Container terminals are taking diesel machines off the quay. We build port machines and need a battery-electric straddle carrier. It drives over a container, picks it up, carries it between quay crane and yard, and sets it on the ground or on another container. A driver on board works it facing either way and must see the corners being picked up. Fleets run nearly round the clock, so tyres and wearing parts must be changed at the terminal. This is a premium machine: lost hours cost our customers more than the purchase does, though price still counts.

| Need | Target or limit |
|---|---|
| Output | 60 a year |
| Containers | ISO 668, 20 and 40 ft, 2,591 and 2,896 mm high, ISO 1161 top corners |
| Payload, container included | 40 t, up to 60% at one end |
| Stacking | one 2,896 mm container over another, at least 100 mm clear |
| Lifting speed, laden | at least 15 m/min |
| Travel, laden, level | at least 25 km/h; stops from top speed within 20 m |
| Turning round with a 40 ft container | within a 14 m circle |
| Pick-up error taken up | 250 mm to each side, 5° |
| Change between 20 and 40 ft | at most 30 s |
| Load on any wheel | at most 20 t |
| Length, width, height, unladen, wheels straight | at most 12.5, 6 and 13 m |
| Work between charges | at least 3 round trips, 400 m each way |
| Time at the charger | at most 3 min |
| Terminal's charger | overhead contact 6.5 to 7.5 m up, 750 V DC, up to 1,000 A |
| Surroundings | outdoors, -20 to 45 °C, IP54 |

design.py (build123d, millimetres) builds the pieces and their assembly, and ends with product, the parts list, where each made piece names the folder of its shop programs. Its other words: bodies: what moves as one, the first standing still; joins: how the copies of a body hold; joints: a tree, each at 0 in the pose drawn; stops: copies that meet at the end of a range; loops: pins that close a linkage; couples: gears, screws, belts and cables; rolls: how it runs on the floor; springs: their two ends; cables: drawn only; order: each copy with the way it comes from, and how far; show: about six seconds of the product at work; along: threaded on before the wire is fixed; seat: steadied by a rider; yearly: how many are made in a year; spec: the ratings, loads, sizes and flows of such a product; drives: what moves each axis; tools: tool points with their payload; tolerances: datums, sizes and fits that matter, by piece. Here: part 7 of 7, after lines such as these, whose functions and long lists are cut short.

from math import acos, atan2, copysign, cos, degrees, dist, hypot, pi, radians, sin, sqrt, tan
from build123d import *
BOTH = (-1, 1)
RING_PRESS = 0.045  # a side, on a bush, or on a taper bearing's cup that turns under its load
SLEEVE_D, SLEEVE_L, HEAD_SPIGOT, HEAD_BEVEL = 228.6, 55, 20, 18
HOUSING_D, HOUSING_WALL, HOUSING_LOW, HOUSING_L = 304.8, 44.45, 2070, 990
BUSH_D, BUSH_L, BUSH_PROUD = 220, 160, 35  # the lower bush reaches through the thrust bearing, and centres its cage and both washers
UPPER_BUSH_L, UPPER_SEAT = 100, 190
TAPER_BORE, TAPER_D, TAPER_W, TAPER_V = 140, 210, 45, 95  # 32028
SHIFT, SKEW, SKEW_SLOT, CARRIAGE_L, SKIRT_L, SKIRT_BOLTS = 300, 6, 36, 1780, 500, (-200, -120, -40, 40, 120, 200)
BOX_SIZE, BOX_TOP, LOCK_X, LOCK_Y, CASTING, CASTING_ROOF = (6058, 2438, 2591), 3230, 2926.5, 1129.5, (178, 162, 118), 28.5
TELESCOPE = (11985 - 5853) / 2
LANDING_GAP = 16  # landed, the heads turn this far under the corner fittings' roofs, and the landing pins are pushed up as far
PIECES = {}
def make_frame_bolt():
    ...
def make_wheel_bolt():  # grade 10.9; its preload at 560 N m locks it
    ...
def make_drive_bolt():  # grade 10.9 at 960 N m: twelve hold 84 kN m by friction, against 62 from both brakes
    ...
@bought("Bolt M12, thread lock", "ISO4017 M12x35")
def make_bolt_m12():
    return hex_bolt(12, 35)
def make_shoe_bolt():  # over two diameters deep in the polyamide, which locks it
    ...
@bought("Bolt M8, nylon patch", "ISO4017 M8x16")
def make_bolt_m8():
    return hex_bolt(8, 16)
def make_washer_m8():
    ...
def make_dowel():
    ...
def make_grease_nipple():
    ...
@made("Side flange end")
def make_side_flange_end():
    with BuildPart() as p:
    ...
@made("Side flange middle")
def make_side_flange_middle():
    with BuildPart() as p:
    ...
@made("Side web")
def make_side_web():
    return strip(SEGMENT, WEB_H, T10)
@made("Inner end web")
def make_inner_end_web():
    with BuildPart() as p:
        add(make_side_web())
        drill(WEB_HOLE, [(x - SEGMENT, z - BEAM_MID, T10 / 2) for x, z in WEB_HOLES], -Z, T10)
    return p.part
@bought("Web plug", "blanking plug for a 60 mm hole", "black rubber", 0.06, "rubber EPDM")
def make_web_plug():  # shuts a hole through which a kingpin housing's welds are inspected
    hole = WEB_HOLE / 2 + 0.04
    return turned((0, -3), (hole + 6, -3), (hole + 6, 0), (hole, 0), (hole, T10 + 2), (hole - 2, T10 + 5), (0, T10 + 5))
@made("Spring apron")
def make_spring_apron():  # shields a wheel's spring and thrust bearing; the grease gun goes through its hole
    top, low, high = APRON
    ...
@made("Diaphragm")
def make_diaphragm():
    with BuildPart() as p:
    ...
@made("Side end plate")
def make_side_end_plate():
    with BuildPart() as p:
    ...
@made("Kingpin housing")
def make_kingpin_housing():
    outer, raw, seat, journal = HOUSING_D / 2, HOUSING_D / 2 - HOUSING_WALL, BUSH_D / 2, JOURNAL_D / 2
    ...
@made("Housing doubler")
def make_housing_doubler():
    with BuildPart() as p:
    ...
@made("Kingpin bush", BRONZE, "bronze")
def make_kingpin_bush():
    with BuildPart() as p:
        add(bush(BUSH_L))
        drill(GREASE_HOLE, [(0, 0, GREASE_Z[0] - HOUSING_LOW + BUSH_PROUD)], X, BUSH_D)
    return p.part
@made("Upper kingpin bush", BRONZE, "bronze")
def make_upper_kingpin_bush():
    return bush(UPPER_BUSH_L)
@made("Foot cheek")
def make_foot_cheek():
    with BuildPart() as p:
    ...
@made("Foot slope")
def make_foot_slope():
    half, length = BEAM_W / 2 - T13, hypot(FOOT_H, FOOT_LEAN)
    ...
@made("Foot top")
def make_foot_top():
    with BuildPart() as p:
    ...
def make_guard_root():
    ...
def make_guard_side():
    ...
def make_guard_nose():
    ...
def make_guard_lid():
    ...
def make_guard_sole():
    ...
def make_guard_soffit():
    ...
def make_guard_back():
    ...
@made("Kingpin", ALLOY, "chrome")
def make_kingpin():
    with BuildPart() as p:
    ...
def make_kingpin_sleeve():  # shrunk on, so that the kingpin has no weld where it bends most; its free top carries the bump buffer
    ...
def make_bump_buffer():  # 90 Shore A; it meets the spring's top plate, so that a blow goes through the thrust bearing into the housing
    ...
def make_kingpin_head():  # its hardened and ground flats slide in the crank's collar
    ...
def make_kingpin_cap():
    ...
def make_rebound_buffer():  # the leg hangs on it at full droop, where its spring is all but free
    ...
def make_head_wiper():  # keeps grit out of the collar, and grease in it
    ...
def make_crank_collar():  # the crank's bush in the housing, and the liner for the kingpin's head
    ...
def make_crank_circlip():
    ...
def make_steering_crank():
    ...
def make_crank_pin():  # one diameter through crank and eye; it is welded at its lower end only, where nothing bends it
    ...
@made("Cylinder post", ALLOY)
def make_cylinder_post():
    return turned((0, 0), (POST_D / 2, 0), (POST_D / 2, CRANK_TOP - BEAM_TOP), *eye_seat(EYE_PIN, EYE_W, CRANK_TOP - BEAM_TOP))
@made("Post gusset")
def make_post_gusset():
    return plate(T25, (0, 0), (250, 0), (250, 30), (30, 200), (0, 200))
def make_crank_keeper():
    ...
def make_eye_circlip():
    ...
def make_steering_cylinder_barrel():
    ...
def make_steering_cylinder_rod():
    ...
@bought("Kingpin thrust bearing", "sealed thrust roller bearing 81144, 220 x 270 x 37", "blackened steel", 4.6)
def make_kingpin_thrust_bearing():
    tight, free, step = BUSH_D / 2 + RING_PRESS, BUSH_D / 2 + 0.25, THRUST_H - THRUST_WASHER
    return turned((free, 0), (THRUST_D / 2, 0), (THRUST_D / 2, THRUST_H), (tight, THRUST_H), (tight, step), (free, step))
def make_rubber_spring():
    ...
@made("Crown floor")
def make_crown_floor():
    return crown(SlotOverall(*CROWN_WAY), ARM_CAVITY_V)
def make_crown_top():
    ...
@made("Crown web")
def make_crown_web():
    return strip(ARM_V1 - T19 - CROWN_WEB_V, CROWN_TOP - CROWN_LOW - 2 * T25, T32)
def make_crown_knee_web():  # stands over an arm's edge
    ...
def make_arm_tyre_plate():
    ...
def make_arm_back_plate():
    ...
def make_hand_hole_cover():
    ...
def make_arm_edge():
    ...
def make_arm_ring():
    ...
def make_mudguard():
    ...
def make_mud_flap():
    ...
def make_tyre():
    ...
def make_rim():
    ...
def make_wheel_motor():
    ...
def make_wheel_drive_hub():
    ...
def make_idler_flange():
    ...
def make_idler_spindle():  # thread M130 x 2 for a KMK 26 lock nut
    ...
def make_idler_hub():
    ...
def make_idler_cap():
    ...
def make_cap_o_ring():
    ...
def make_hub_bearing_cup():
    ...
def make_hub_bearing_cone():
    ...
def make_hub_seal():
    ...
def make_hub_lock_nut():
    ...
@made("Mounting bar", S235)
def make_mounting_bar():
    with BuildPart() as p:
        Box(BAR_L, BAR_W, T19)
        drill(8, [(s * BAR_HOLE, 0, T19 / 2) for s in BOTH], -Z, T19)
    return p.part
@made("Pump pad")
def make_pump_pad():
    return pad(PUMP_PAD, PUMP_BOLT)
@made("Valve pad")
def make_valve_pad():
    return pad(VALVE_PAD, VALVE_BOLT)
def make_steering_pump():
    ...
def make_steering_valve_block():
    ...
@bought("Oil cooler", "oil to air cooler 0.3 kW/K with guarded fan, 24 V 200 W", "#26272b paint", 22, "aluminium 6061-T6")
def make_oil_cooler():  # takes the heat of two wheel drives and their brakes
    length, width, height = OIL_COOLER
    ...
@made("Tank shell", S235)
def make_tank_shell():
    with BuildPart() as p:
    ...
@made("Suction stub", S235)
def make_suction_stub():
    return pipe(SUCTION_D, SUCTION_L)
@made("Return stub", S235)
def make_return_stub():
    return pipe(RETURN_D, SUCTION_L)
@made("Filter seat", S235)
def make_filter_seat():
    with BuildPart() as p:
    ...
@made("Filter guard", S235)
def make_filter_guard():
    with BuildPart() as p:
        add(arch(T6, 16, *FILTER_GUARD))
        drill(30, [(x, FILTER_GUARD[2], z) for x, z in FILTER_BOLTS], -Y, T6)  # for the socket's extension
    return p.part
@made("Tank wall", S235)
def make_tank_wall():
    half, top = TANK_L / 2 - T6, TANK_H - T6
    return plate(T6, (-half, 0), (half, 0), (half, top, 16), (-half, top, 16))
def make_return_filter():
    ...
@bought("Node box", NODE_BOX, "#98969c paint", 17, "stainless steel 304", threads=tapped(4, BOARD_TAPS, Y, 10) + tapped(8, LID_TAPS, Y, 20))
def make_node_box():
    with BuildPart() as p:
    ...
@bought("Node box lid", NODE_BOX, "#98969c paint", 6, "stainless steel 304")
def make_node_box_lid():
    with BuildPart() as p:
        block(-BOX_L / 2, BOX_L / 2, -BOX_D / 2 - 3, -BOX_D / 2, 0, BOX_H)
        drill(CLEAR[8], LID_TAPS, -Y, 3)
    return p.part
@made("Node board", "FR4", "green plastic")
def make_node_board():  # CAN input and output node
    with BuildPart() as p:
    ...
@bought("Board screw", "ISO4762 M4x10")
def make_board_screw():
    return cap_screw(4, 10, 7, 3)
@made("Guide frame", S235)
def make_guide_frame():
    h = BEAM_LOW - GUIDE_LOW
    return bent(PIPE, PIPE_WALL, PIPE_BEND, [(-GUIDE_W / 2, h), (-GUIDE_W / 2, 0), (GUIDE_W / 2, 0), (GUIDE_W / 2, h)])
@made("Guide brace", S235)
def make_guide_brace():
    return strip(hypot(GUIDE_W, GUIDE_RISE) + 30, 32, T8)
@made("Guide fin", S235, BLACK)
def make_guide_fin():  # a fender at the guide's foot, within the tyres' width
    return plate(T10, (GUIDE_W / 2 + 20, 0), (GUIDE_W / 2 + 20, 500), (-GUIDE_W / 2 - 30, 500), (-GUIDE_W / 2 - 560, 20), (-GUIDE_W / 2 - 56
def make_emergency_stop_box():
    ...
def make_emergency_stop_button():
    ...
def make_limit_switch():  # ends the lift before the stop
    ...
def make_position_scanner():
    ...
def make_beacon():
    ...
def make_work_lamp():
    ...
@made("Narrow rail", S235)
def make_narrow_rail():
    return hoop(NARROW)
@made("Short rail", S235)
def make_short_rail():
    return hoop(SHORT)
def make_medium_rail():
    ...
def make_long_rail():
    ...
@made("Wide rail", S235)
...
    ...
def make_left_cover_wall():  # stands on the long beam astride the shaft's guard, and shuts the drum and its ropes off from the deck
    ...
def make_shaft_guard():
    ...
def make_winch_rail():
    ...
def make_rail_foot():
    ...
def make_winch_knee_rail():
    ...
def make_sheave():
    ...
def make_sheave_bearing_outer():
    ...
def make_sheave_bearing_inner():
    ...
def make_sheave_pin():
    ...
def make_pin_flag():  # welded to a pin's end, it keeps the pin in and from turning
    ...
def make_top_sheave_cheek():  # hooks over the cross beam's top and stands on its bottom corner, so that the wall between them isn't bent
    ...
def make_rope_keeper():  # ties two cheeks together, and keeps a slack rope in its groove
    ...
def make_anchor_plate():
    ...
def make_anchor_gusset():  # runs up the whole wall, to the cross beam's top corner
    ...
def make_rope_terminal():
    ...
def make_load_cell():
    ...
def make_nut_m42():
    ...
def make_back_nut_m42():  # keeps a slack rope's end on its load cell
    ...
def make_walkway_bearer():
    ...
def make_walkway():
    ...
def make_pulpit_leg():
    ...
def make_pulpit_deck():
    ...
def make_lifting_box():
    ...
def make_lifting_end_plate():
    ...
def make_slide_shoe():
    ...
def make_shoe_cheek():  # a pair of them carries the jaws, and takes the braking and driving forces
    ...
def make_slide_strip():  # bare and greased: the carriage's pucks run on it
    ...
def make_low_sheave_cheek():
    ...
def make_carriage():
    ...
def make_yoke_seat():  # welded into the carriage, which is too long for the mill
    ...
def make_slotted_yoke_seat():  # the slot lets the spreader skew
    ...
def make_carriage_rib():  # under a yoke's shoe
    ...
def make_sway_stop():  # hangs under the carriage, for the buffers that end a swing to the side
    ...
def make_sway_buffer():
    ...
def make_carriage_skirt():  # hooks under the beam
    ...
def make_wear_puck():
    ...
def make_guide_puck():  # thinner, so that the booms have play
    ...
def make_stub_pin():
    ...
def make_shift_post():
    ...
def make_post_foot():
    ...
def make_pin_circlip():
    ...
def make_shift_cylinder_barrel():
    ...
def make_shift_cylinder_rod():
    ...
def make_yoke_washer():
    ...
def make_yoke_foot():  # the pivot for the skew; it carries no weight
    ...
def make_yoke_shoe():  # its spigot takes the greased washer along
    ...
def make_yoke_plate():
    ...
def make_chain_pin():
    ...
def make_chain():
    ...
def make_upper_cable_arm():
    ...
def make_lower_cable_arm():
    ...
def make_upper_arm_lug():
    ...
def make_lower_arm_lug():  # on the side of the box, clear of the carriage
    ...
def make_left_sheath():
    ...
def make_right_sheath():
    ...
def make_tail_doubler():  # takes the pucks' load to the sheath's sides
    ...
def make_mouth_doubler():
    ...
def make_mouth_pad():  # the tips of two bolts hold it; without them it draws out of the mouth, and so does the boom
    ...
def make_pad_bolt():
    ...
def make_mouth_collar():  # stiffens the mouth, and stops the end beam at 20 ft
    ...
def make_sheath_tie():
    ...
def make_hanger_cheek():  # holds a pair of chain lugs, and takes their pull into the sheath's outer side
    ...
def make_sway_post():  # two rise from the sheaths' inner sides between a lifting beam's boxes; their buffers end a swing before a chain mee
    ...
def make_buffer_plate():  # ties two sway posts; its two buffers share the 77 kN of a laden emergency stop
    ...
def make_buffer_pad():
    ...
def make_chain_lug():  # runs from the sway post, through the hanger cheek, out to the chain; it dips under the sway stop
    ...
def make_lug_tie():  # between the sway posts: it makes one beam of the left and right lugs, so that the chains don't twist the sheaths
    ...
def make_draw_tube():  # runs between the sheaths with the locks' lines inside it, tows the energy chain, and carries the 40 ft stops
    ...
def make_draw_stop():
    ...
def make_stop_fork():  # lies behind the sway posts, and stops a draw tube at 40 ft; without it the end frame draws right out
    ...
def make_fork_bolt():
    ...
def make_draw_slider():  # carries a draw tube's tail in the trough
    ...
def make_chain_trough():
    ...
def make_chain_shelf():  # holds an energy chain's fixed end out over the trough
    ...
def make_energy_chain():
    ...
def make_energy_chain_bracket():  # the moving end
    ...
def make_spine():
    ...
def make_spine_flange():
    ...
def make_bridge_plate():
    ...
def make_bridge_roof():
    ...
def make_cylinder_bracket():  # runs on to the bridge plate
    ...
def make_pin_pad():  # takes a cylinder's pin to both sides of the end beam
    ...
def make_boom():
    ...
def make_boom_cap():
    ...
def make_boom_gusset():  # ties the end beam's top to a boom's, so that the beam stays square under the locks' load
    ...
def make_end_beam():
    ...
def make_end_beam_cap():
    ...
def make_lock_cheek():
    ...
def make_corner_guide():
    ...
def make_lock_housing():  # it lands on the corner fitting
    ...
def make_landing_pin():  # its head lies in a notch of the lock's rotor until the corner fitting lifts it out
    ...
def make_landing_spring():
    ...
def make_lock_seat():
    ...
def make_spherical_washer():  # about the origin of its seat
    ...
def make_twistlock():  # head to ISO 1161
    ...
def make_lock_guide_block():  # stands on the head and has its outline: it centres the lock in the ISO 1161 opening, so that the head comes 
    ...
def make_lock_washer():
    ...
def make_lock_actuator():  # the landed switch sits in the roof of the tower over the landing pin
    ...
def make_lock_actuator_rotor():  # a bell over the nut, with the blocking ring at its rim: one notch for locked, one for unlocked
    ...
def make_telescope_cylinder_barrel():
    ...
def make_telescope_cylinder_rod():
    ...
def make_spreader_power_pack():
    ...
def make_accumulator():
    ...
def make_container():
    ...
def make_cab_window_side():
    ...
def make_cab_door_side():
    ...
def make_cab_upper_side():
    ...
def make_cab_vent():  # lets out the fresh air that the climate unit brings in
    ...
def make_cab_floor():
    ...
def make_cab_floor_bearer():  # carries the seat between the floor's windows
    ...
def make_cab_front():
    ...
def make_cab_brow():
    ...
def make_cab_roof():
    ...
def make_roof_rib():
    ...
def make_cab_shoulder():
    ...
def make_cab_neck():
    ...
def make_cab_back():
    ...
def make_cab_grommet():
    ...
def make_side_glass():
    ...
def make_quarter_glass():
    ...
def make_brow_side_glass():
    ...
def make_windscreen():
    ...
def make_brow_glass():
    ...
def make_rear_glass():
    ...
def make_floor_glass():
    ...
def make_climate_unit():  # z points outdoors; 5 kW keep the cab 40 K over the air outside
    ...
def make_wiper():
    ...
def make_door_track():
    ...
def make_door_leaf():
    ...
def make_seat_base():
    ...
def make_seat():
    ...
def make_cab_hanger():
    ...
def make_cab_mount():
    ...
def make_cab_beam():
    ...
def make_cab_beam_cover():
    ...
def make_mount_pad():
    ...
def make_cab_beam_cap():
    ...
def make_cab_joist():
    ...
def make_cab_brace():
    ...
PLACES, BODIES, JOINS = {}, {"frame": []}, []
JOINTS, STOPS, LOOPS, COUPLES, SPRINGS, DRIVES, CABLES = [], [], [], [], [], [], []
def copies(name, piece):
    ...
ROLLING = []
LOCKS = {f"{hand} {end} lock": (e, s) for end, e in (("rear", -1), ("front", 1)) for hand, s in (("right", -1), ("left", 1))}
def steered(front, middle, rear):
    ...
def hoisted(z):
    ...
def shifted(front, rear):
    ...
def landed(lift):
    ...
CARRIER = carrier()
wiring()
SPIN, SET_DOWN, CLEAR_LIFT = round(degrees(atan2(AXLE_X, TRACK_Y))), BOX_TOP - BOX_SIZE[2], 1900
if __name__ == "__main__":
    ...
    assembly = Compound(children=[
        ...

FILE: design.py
        *copies("Crown knee web", make_crown_knee_web()),  # Crown knee web
        *copies("Kingpin sleeve", make_kingpin_sleeve()),  # Kingpin sleeve
        *copies("Crown top", make_crown_top()),  # Crown top
        *copies("Kingpin head", make_kingpin_head()),  # Kingpin head
        *copies("Arm tyre plate", make_arm_tyre_plate()),  # Arm tyre plate
        *copies("Arm ring", make_arm_ring()),  # Arm ring
        *copies("Arm edge", make_arm_edge()),  # Arm edge
        *copies("Arm back plate", make_arm_back_plate()),  # Arm back plate
        *copies("Mudguard", make_mudguard()),  # Mudguard
        *copies("Mud flap", make_mud_flap()),  # Mud flap
        *copies("Washer M8", make_washer_m8()),  # Washer M8
        *copies("Dowel", make_dowel()),  # Dowel
        *copies("Wheel motor", make_wheel_motor()),  # Wheel motor
        *copies("Wheel drive hub", make_wheel_drive_hub()),  # Wheel drive hub
        *copies("Drive bolt, thread lock", make_drive_bolt()),  # Drive bolt, thread lock
        *copies("Hand hole cover", make_hand_hole_cover()),  # Hand hole cover
        *copies("Rim", make_rim()),  # Rim
        *copies("Tyre", make_tyre()),  # Tyre
        *copies("Wheel bolt", make_wheel_bolt()),  # Wheel bolt
        *copies("Bump buffer", make_bump_buffer()),  # Bump buffer
        *copies("Rubber spring", make_rubber_spring()),  # Rubber spring
        *copies("Crank collar", make_crank_collar()),  # Crank collar
        *copies("Crank keeper", make_crank_keeper()),  # Crank keeper
        *copies("Steering crank", make_steering_crank()),  # Steering crank
        *copies("Crank pin", make_crank_pin()),  # Crank pin
        *copies("Crank circlip", make_crank_circlip()),  # Crank circlip
        *copies("Head wiper", make_head_wiper()),  # Head wiper
        *copies("Grease nipple", make_grease_nipple()),  # Grease nipple
        *copies("Kingpin cap", make_kingpin_cap()),  # Kingpin cap
        *copies("Rebound buffer", make_rebound_buffer()),  # Rebound buffer
        *copies("Steering cylinder barrel", make_steering_cylinder_barrel()),  # Steering cylinder barrel
        *copies("Steering cylinder rod", make_steering_cylinder_rod()),  # Steering cylinder rod
        *copies("Eye circlip", make_eye_circlip()),  # Eye circlip
        *copies("Idler flange", make_idler_flange()),  # Idler flange
        *copies("Idler spindle", make_idler_spindle()),  # Idler spindle
        *copies("Idler hub", make_idler_hub()),  # Idler hub
        *copies("Hub bearing cup", make_hub_bearing_cup()),  # Hub bearing cup
        *copies("Hub bearing cone", make_hub_bearing_cone()),  # Hub bearing cone
        *copies("Hub seal", make_hub_seal()),  # Hub seal
        *copies("Hub lock nut", make_hub_lock_nut()),  # Hub lock nut
        *copies("Cap O-ring", make_cap_o_ring()),  # Cap O-ring
        *copies("Idler cap", make_idler_cap()),  # Idler cap
        *copies("Column base", make_column_base()),  # Column base
        *copies("Column", make_column()),  # Column
        *copies("Column cap", make_column_cap()),  # Column cap
        *copies("Lifting eye", make_lifting_eye()),  # Lifting eye
        *copies("Flare gusset", make_flare_gusset()),  # Flare gusset
        *copies("Flare plate", make_flare_plate()),  # Flare plate
        *copies("Guide strip", make_guide_strip()),  # Guide strip
        *copies("Head pad", make_head_pad()),  # Head pad
        *copies("Cable cleat", make_cable_cleat()),  # Cable cleat
        *copies("Work lamp", make_work_lamp()),  # Work lamp
        *copies("Beacon", make_beacon()),  # Beacon
        *copies("Frame bolt, thread lock", make_frame_bolt()),  # Frame bolt, thread lock
        *copies("Contact pad", make_contact_pad()),  # Contact pad
        *copies("Contact beam", make_contact_beam()),  # Contact beam
        *copies("Contact strut", make_contact_strut()),  # Contact strut
        *copies("Contact shelf", make_contact_shelf()),  # Contact shelf
        *copies("Charging dome", make_charging_dome()),  # Charging dome
        *copies("Guard root", make_guard_root()),  # Guard root
        *copies("Guard soffit", make_guard_soffit()),  # Guard soffit
        *copies("Guard back", make_guard_back()),  # Guard back
        *copies("Guard side", make_guard_side()),  # Guard side
        *copies("Guard nose", make_guard_nose()),  # Guard nose
        *copies("Guard sole", make_guard_sole()),  # Guard sole
        *copies("Guard lid", make_guard_lid()),  # Guard lid
        *copies("Emergency stop box", make_emergency_stop_box()),  # Emergency stop box
        *copies("Emergency stop button", make_emergency_stop_button()),  # Emergency stop button
        *copies("Position scanner", make_position_scanner()),  # Position scanner
        *copies("Steering pump", make_steering_pump()),  # Steering pump
        *copies("Steering valve block", make_steering_valve_block()),  # Steering valve block
        *copies("Return filter", make_return_filter()),  # Return filter
        *copies("Cage stile", make_cage_stile()),  # Cage stile
        *copies("Ladder lug", make_ladder_lug()),  # Ladder lug
        *copies("Cage tie", make_cage_tie()),  # Cage tie
        *copies("Cage hoop", make_cage_hoop()),  # Cage hoop
        *copies("Cage strap", make_cage_strap()),  # Cage strap
        *copies("Limit switch", make_limit_switch()),  # Limit switch
        *copies("Landing", make_landing()),  # Landing
        *copies("Landing end", make_landing_end()),  # Landing end
        *copies("Cab stair stringer", make_cab_stair_stringer()),  # Cab stair stringer
        *copies("Cab stair rail", make_cab_stair_rail()),  # Cab stair rail
        *copies("Nose rail", make_nose_rail()),  # Nose rail
        *copies("Stair foot", make_stair_foot()),  # Stair foot
        *copies("Stage root", make_stage_root()),  # Stage root
        *copies("Stage bearer", make_stage_bearer()),  # Stage bearer
        *copies("Open cage hoop", make_open_cage_hoop()),  # Open cage hoop
        *copies("Cab cage strap", make_cab_cage_strap()),  # Cab cage strap
        *copies("Cab stage", make_cab_stage()),  # Cab stage
        *copies("Stage toe board", make_stage_toe_board()),  # Stage toe board
        *copies("Long rail", make_long_rail()),  # Long rail
        *copies("Long knee rail", make_long_knee_rail()),  # Long knee rail
        *copies("Medium rail", make_medium_rail()),  # Medium rail
        *copies("Medium knee rail", make_medium_knee_rail()),  # Medium knee rail
        *copies("Gate post", make_gate_post()),  # Gate post
        *copies("Gate post cap", make_gate_post_cap()),  # Gate post cap
        *copies("Gate hinge", make_gate_hinge()),  # Gate hinge
        *copies("Gate leaf", make_gate_leaf()),  # Gate leaf
        *copies("Nose step", make_nose_step()),  # Nose step
        *copies("Ground stile", make_ground_stile()),  # Ground stile
        *copies("Lifting box", make_lifting_box()),  # Lifting box
        *copies("Lifting end plate", make_lifting_end_plate()),  # Lifting end plate
        *copies("Shoe cheek", make_shoe_cheek()),  # Shoe cheek
        *copies("Low sheave cheek", make_low_sheave_cheek()),  # Low sheave cheek
        *copies("Rope keeper", make_rope_keeper()),  # Rope keeper
        *copies("Slide strip", make_slide_strip()),  # Slide strip
        *copies("Post foot", make_post_foot()),  # Post foot
        *copies("Shift post", make_shift_post()),  # Shift post
        *copies("Slide shoe", make_slide_shoe()),  # Slide shoe
        *copies("Shoe bolt", make_shoe_bolt()),  # Shoe bolt
        *copies("Sheave", make_sheave()),  # Sheave
        *copies("Sheave bearing outer", make_sheave_bearing_outer()),  # Sheave bearing outer
        *copies("Sheave bearing inner", make_sheave_bearing_inner()),  # Sheave bearing inner
        *copies("Sheave pin", make_sheave_pin()),  # Sheave pin
        *copies("Pin flag", make_pin_flag()),  # Pin flag
        *copies("Carriage", make_carriage()),  # Carriage
        *copies("Yoke seat", make_yoke_seat()),  # Yoke seat
        *copies("Stub pin", make_stub_pin()),  # Stub pin
        *copies("Sway stop", make_sway_stop()),  # Sway stop
        *copies("Carriage rib", make_carriage_rib()),  # Carriage rib
        *copies("Wear puck", make_wear_puck()),  # Wear puck
        *copies("Yoke foot", make_yoke_foot()),  # Yoke foot
        *copies("Yoke plate", make_yoke_plate()),  # Yoke plate
        *copies("Yoke shoe", make_yoke_shoe()),  # Yoke shoe
        *copies("Yoke washer", make_yoke_washer()),  # Yoke washer
        *copies("Chain", make_chain()),  # Chain
        *copies("Chain pin", make_chain_pin()),  # Chain pin
        *copies("Carriage skirt", make_carriage_skirt()),  # Carriage skirt
        *copies("Guide puck", make_guide_puck()),  # Guide puck
        *copies("Shift cylinder barrel", make_shift_cylinder_barrel()),  # Shift cylinder barrel
        *copies("Shift cylinder rod", make_shift_cylinder_rod()),  # Shift cylinder rod
        *copies("Pin circlip", make_pin_circlip()),  # Pin circlip
        *copies("Lower arm lug", make_lower_arm_lug()),  # Lower arm lug
        *copies("Slotted yoke seat", make_slotted_yoke_seat()),  # Slotted yoke seat
        *copies("Cross beam", make_cross_beam()),  # Cross beam
        *copies("Long beam", make_long_beam()),  # Long beam
        *copies("Long beam gusset", make_long_beam_gusset()),  # Long beam gusset
        *copies("Cross end plate", make_cross_end_plate()),  # Cross end plate
        *copies("Knee web", make_knee_web()),  # Knee web
        *copies("Knee flange", make_knee_flange()),  # Knee flange
        *copies("Anchor plate", make_anchor_plate()),  # Anchor plate
        *copies("Anchor gusset", make_anchor_gusset()),  # Anchor gusset
        *copies("Deck joist", make_deck_joist()),  # Deck joist
        *copies("Cross web", make_cross_web()),  # Cross web
        *copies("Centre deck", make_centre_deck()),  # Centre deck
        *copies("Gearbox pad", make_gearbox_pad()),  # Gearbox pad
        *copies("Gearbox rib", make_gearbox_rib()),  # Gearbox rib
        *copies("Rack rail", make_rack_rail()),  # Rack rail
        *copies("Outrigger pad", make_outrigger_pad()),  # Outrigger pad
        *copies("Outrigger", make_outrigger()),  # Outrigger
        *copies("Sill", make_sill()),  # Sill
        *copies("Sill tab", make_sill_tab()),  # Sill tab
        *copies("Hood deck", make_hood_deck()),  # Hood deck
        *copies("Hood hoop", make_hood_hoop()),  # Hood hoop
        *copies("Hood back", make_hood_back()),  # Hood back
        *copies("Hood grille", make_hood_grille()),  # Hood grille
        *copies("Rope duct", make_rope_duct()),  # Rope duct
        *copies("Rear panel", make_rear_panel()),  # Rear panel
        *copies("Nose panel", make_nose_panel()),  # Nose panel
        *copies("Rear roof", make_rear_roof()),  # Rear roof
        *copies("Cable tray", make_cable_tray()),  # Cable tray
        *copies("Tray strap", make_tray_strap()),  # Tray strap
        *copies("Hatch deck", make_hatch_deck()),  # Hatch deck
        *copies("Hatch coaming", make_hatch_coaming()),  # Hatch coaming
        *copies("Tall rail", make_tall_rail()),  # Tall rail
        *copies("Camera mast", make_camera_mast()),  # Camera mast
        *copies("Top sheave cheek", make_top_sheave_cheek()),  # Top sheave cheek
        *copies("Pedestal pad", make_pedestal_pad()),  # Pedestal pad
        *copies("Rail foot", make_rail_foot()),  # Rail foot
        *copies("Winch rail", make_winch_rail()),  # Winch rail
        *copies("Winch knee rail", make_winch_knee_rail()),  # Winch knee rail
        *copies("Cab beam", make_cab_beam()),  # Cab beam
        *copies("Mount pad", make_mount_pad()),  # Mount pad
        *copies("Cab beam cap", make_cab_beam_cap()),  # Cab beam cap
        *copies("Cab joist", make_cab_joist()),  # Cab joist
        *copies("Cab brace", make_cab_brace()),  # Cab brace
        *copies("Walkway bearer", make_walkway_bearer()),  # Walkway bearer
        *copies("Walkway", make_walkway()),  # Walkway
        *copies("Pulpit leg", make_pulpit_leg()),  # Pulpit leg
        *copies("Pulpit deck", make_pulpit_deck()),  # Pulpit deck
        *copies("Stair stringer", make_stair_stringer()),  # Stair stringer
        *copies("Stair rail", make_stair_rail()),  # Stair rail
        *copies("Upper arm lug", make_upper_arm_lug()),  # Upper arm lug
        *copies("Load cell", make_load_cell()),  # Load cell
        *copies("Nut M42", make_nut_m42()),  # Nut M42
        *copies("Rope terminal", make_rope_terminal()),  # Rope terminal
        *copies("Back nut M42", make_back_nut_m42()),  # Back nut M42
        *copies("Sill bolt, thread lock", make_sill_bolt()),  # Sill bolt, thread lock
        *copies("Battery pack", make_battery_pack()),  # Battery pack
        *copies("Contactor box", make_contactor_box()),  # Contactor box
        *copies("Hoist inverter", make_hoist_inverter()),  # Hoist inverter
        *copies("Traction inverter", make_traction_inverter()),  # Traction inverter
        *copies("Control cabinet", make_control_cabinet()),  # Control cabinet
        *copies("Earth lug", make_earth_lug()),  # Earth lug
        *copies("Middle panel", make_middle_panel()),  # Middle panel
        *copies("Panel rib", make_panel_rib()),  # Panel rib
        *copies("Panel patch", make_panel_patch()),  # Panel patch
        *copies("Middle roof", make_middle_roof()),  # Middle roof
        *copies("Front panel", make_front_panel()),  # Front panel
        *copies("Front roof", make_front_roof()),  # Front roof
        *copies("Sheave guard", make_sheave_guard()),  # Sheave guard
        *copies("Cooling unit", make_cooling_unit()),  # Cooling unit
        *copies("Brake resistor", make_brake_resistor()),  # Brake resistor
        *copies("Low-voltage supply", make_low_voltage_supply()),  # Low-voltage supply
        *copies("Antenna", make_antenna()),  # Antenna
        *copies("Camera", make_camera()),  # Camera
        *copies("Line shaft", make_line_shaft()),  # Line shaft
        *copies("Hoist geared motor", make_hoist_geared_motor()),  # Hoist geared motor
        *copies("Hoist output", make_hoist_output()),  # Hoist output
        *copies("Drum pedestal", make_drum_pedestal()),  # Drum pedestal
        *copies("Drum bearing sleeve", make_drum_bearing_sleeve()),  # Drum bearing sleeve

        *copies("Drum barrel", make_drum_barrel()),  # Drum barrel
        *copies("Drum flange", make_drum_flange()),  # Drum flange
        *copies("Drum disc", make_drum_disc()),  # Drum disc
        *copies("Drum hub", make_drum_hub()),  # Drum hub
        *copies("Locking ring", make_locking_ring()),  # Locking ring
        *copies("Rope clamp", make_rope_clamp()),  # Rope clamp
        *copies("Clamp bolt, thread lock", make_clamp_bolt()),  # Clamp bolt, thread lock
        *copies("Left drum barrel", make_left_drum_barrel()),  # Left drum barrel
        *copies("Shaft guard", make_shaft_guard()),  # Shaft guard
        *copies("Drum cover", make_drum_cover()),  # Drum cover
        *copies("Drum cover cheek", make_drum_cover_cheek()),  # Drum cover cheek
        *copies("Left drum cover", make_left_drum_cover()),  # Left drum cover
        *copies("Left cover wall", make_left_cover_wall()),  # Left cover wall
        *copies("Left cover cheek", make_left_cover_cheek()),  # Left cover cheek
        *copies("Cab floor", make_cab_floor()),  # Cab floor
        *copies("Cab floor bearer", make_cab_floor_bearer()),  # Cab floor bearer
        *copies("Cab window side", make_cab_window_side()),  # Cab window side
        *copies("Cab upper side", make_cab_upper_side()),  # Cab upper side
        *copies("Cab hanger", make_cab_hanger()),  # Cab hanger
        *copies("Cab door side", make_cab_door_side()),  # Cab door side
        *copies("Cab front", make_cab_front()),  # Cab front
        *copies("Cab brow", make_cab_brow()),  # Cab brow
        *copies("Cab roof", make_cab_roof()),  # Cab roof
        *copies("Cab shoulder", make_cab_shoulder()),  # Cab shoulder
        *copies("Cab neck", make_cab_neck()),  # Cab neck
        *copies("Cab back", make_cab_back()),  # Cab back
        *copies("Roof rib", make_roof_rib()),  # Roof rib
        *copies("Cab grommet", make_cab_grommet()),  # Cab grommet
        *copies("Seat base", make_seat_base()),  # Seat base
        *copies("Seat", make_seat()),  # Seat
        *copies("Climate unit", make_climate_unit()),  # Climate unit
        *copies("Floor glass", make_floor_glass()),  # Floor glass
        *copies("Cab vent", make_cab_vent()),  # Cab vent
        *copies("Quarter glass", make_quarter_glass()),  # Quarter glass
        *copies("Brow side glass", make_brow_side_glass()),  # Brow side glass
        *copies("Door track", make_door_track()),  # Door track
        *copies("Door leaf", make_door_leaf()),  # Door leaf
        *copies("Side glass", make_side_glass()),  # Side glass
        *copies("Windscreen", make_windscreen()),  # Windscreen
        *copies("Brow glass", make_brow_glass()),  # Brow glass
        *copies("Rear glass", make_rear_glass()),  # Rear glass
        *copies("Wiper", make_wiper()),  # Wiper
        *copies("Cab beam cover", make_cab_beam_cover()),  # Cab beam cover
        *copies("Cab mount", make_cab_mount()),  # Cab mount
        *copies("Upper cable arm", make_upper_cable_arm()),  # Upper cable arm
        *copies("Lower cable arm", make_lower_cable_arm()),  # Lower cable arm
        *copies("Right sheath", make_right_sheath()),  # Right sheath
        *copies("Left sheath", make_left_sheath()),  # Left sheath
        *copies("Sway post", make_sway_post()),  # Sway post
        *copies("Sheath tie", make_sheath_tie()),  # Sheath tie
        *copies("Chain trough", make_chain_trough()),  # Chain trough
        *copies("Bridge plate", make_bridge_plate()),  # Bridge plate
        *copies("Bridge roof", make_bridge_roof()),  # Bridge roof
        *copies("Tail doubler", make_tail_doubler()),  # Tail doubler
        *copies("Mouth doubler", make_mouth_doubler()),  # Mouth doubler
        *copies("Hanger cheek", make_hanger_cheek()),  # Hanger cheek
        *copies("Mouth collar", make_mouth_collar()),  # Mouth collar
        *copies("Chain lug", make_chain_lug()),  # Chain lug
        *copies("Buffer pad", make_buffer_pad()),  # Buffer pad
        *copies("Spine", make_spine()),  # Spine
        *copies("Spine flange", make_spine_flange()),  # Spine flange
        *copies("Cylinder bracket", make_cylinder_bracket()),  # Cylinder bracket
        *copies("Chain shelf", make_chain_shelf()),  # Chain shelf
        *copies("Lug tie", make_lug_tie()),  # Lug tie
        *copies("Buffer plate", make_buffer_plate()),  # Buffer plate
        *copies("End beam", make_end_beam()),  # End beam
        *copies("Pin pad", make_pin_pad()),  # Pin pad
        *copies("Draw tube", make_draw_tube()),  # Draw tube
        *copies("Draw stop", make_draw_stop()),  # Draw stop
        *copies("Boom cap", make_boom_cap()),  # Boom cap
        *copies("Boom", make_boom()),  # Boom
        *copies("Boom gusset", make_boom_gusset()),  # Boom gusset
        *copies("End beam cap", make_end_beam_cap()),  # End beam cap
        *copies("Lock housing", make_lock_housing()),  # Lock housing
        *copies("Lock cheek", make_lock_cheek()),  # Lock cheek
        *copies("Corner guide", make_corner_guide()),  # Corner guide
        *copies("Mouth pad", make_mouth_pad()),  # Mouth pad
        *copies("Draw slider", make_draw_slider()),  # Draw slider
        *copies("Pad bolt, thread lock", make_pad_bolt()),  # Pad bolt, thread lock
        *copies("Stop fork", make_stop_fork()),  # Stop fork
        *copies("Fork bolt, thread lock", make_fork_bolt()),  # Fork bolt, thread lock
        *copies("Telescope cylinder barrel", make_telescope_cylinder_barrel()),  # Telescope cylinder barrel
        *copies("Telescope cylinder rod", make_telescope_cylinder_rod()),  # Telescope cylinder rod
        *copies("Energy chain", make_energy_chain()),  # Energy chain
        *copies("Energy chain bracket", make_energy_chain_bracket()),  # Energy chain bracket
        *copies("Spreader power pack", make_spreader_power_pack()),  # Spreader power pack
        *copies("Accumulator", make_accumulator()),  # Accumulator
        *copies("Sway buffer", make_sway_buffer()),  # Sway buffer
        *copies("Container", make_container()),  # Container
        *copies("Twistlock", make_twistlock()),  # Twistlock
        *copies("Lock guide block", make_lock_guide_block()),  # Lock guide block
        *copies("Lock seat", make_lock_seat()),  # Lock seat
        *copies("Spherical washer", make_spherical_washer()),  # Spherical washer
        *copies("Lock washer", make_lock_washer()),  # Lock washer
        *copies("Landing pin", make_landing_pin()),  # Landing pin
        *copies("Landing spring", make_landing_spring()),  # Landing spring
        *copies("Lock actuator", make_lock_actuator()),  # Lock actuator
        *copies("Lock actuator rotor", make_lock_actuator_rotor()),  # Lock actuator rotor
    ])

product = {
    "name": "Battery-electric straddle carrier",
    "yearly": 60,

    "pieces": PIECES,
    "bodies": BODIES,
    "joins": JOINS,
    "joints": JOINTS,
    "stops": STOPS,
    "loops": LOOPS,
    "couples": COUPLES,
    "springs": SPRINGS,
    "drives": DRIVES,
    "rolls": {"along": [1, 0, 0], "wheels": ROLLING},
    "tools": [{"on": "Sheath tie-2", "at": [0, 0, BOX_TOP], "payload_kg": 40000}],
    # Rails
    #   DC link, 660 V: three battery packs in series, 1000 A peak, through the fuses and main contactors of the contactor box.
    #     The charging dome feeds it with up to 900 A through two 36 mm cables and the charge contactors.
    #     Two 36 mm cables, 300 mm2 and 900 A for each pole, take it to the left hood, and from inverter to inverter.
    #     The vehicle controller shares the 1000 A among the drives, which never have their peaks together.
    #     Neither pole is earthed: the insulation monitor watches both against the frame, through the earth lug in the right hood.
    #     The dome's earth and pilot come in a 22 mm cable, and each motor's cable has an earth core.
    #   24 V, 200 A: the low-voltage supply and its buffer battery. Two 12 mm cables, plus and minus, feed it with 8 A from a fused outlet
    #     of the control cabinet; two 18 mm cables, 70 mm2, bring 24 V and its return back to the fuses there.
    #   Every cable has a keyed socket to itself: the control cabinet has 14 large and 30 small ones.
    # Loads: driver or input, cable
    #   Wheel motors, 4 x 70 kW, 220 A peak, with resolver and 24 V 3 A brake: traction inverters, 30 mm hybrid cables down the columns and kingpins.
    #   Hoist motor, 200 kW, 520 A peak, with encoder and 24 V 6 A brake: hoist inverter, 44 mm hybrid cable. Brake resistor: its chopper, 30 mm.
    #   Steering pumps, 2 x 30 kW, 60 A: pump inverters in the control cabinet, 20 mm cables down the rear columns.
    #   Steering valves, 12 coils of 1 A, and six cylinder encoders: the side node boards, 14 and 8 mm; each node has 24 V, CAN and its coils' enable loop by a 14 mm cable.
    #   Service brakes, wet discs in the four wheel drives: the pedal, the safety controller and a 1 A proportional valve on each side, 8 mm; 10 mm hoses.
    #   Oil cooler fans, 2 x 8 A: control cabinet, 8 mm. The cooling oil goes through each wheel drive by two 14 mm hoses.
    #   Spreader pump, 15 kW, 30 A: third pump inverter, 28 mm hybrid cable along the folding arm, with 24 V and CAN for the valves and the spreader's node.
    #   4 stroke sensors, 4 telescope and 12 lock switches: 6 mm leads to the power pack's terminal box, and a 14 mm cable on to the
    #     spreader's node board, which has 6 analogue and 16 switch inputs. The hoist lifts only with all four locks locked, or all unlocked.
    #     The first landed switch slows the winch to a creep, and the last stops it.
    #   Cooling pumps and fans, 2 x 25 A, one for the packs and one for the inverters: low-voltage supply, 12 mm. Seat motor, 8 A, wiper and the driver's controls: control cabinet, 20 mm.
    #   Climate unit, 650 V 8 A: the control cabinet's second fused outlet, a 16 mm cable with both poles, earth and CAN.
    #   Load cells, limit switches, lamps, beacons, camera, antenna and position scanner: control cabinet, 6 and 8 mm leads.
    # Stop loop: five two-channel buttons, each wired straight to the safety controller, 8 mm. It drops the inverters' safe torque off and the
    #   main contactors and applies the service brakes, and all five spring brakes close; the accumulators keep steering and brakes alive.
    #   Its relays open the nodes' enable loops at standstill, or when a wheel leaves its angle, so that no failed output can steer.
    "cables": CABLES,
    "tolerances": {  # seats of pressed bushes and bearing rings
        "Kingpin housing": {"features": [{"at": [0, 0, z], "size": "JS6"} for z in (BUSH_L / 2, HOUSING_L - UPPER_SEAT + UPPER_BUSH_L / 2)]},
        "Kingpin bush": {"features": [{"at": [0, BUSH_D / 2 + RING_PRESS, BUSH_L / 2], "size": "js6"}]},
        "Upper kingpin bush": {"features": [{"at": [0, BUSH_D / 2 + RING_PRESS, UPPER_BUSH_L / 2], "size": "js6"}]},
        "Kingpin sleeve": {"features": [{"at": [0, 0, SLEEVE_L / 2], "size": "JS6"}]},
        "Idler hub": {"features": [{"at": [0, 0, s * (TAPER_V - TAPER_W / 2)], "size": "JS6"} for s in BOTH]},
        "Sheave": {"features": [{"at": [0, 0, 0], "size": "JS6"}]},
    },
    "order": CARRIER.steps,
    "show": [
        {"move": {"roll": 3000}, "seconds": 1.2},
        {"move": steered((-SPIN, SPIN), (0, 0), (SPIN, -SPIN)), "seconds": 0.6},
        {"move": steered((35, 35), (35, 35), (35, 35)), "seconds": 0.6},
        {"move": {**steered((0, 0), (0, 0), (0, 0)), **shifted(SHIFT - 50, 50 - SHIFT)}, "seconds": 0.6},
        {"move": shifted(150, 150), "seconds": 0.5},
        {"move": hoisted(-SET_DOWN), "seconds": 0.6},
        {"move": {**hoisted(-SET_DOWN - LANDING_GAP), "container": -LANDING_GAP, **landed(LANDING_GAP)}, "seconds": 0.2},
        {"move": {lock: 90 for lock in LOCKS}, "seconds": 0.4},
        {"move": {**hoisted(-SET_DOWN), "container": 0, **landed(0)}, "seconds": 0.2},
        {"move": {**hoisted(CLEAR_LIFT), "container": CLEAR_LIFT + SET_DOWN}, "seconds": 1.0},
        {"move": {"front telescope": TELESCOPE, "rear telescope": TELESCOPE, "seat": 180}, "seconds": 1.2},
    ],
    "spec": {
        "grams": 50e6,
        "volts": 660,
        "watts": 480000,
        "ip": 54,
        "use": "vehicle, outdoor",
        "celsius": [-20, 45],
        "loads": [{"on": f"Twistlock-{k}", "newtons": 100000, "way": [0, 0, -1]} for k in range(1, 5)],
    },
}
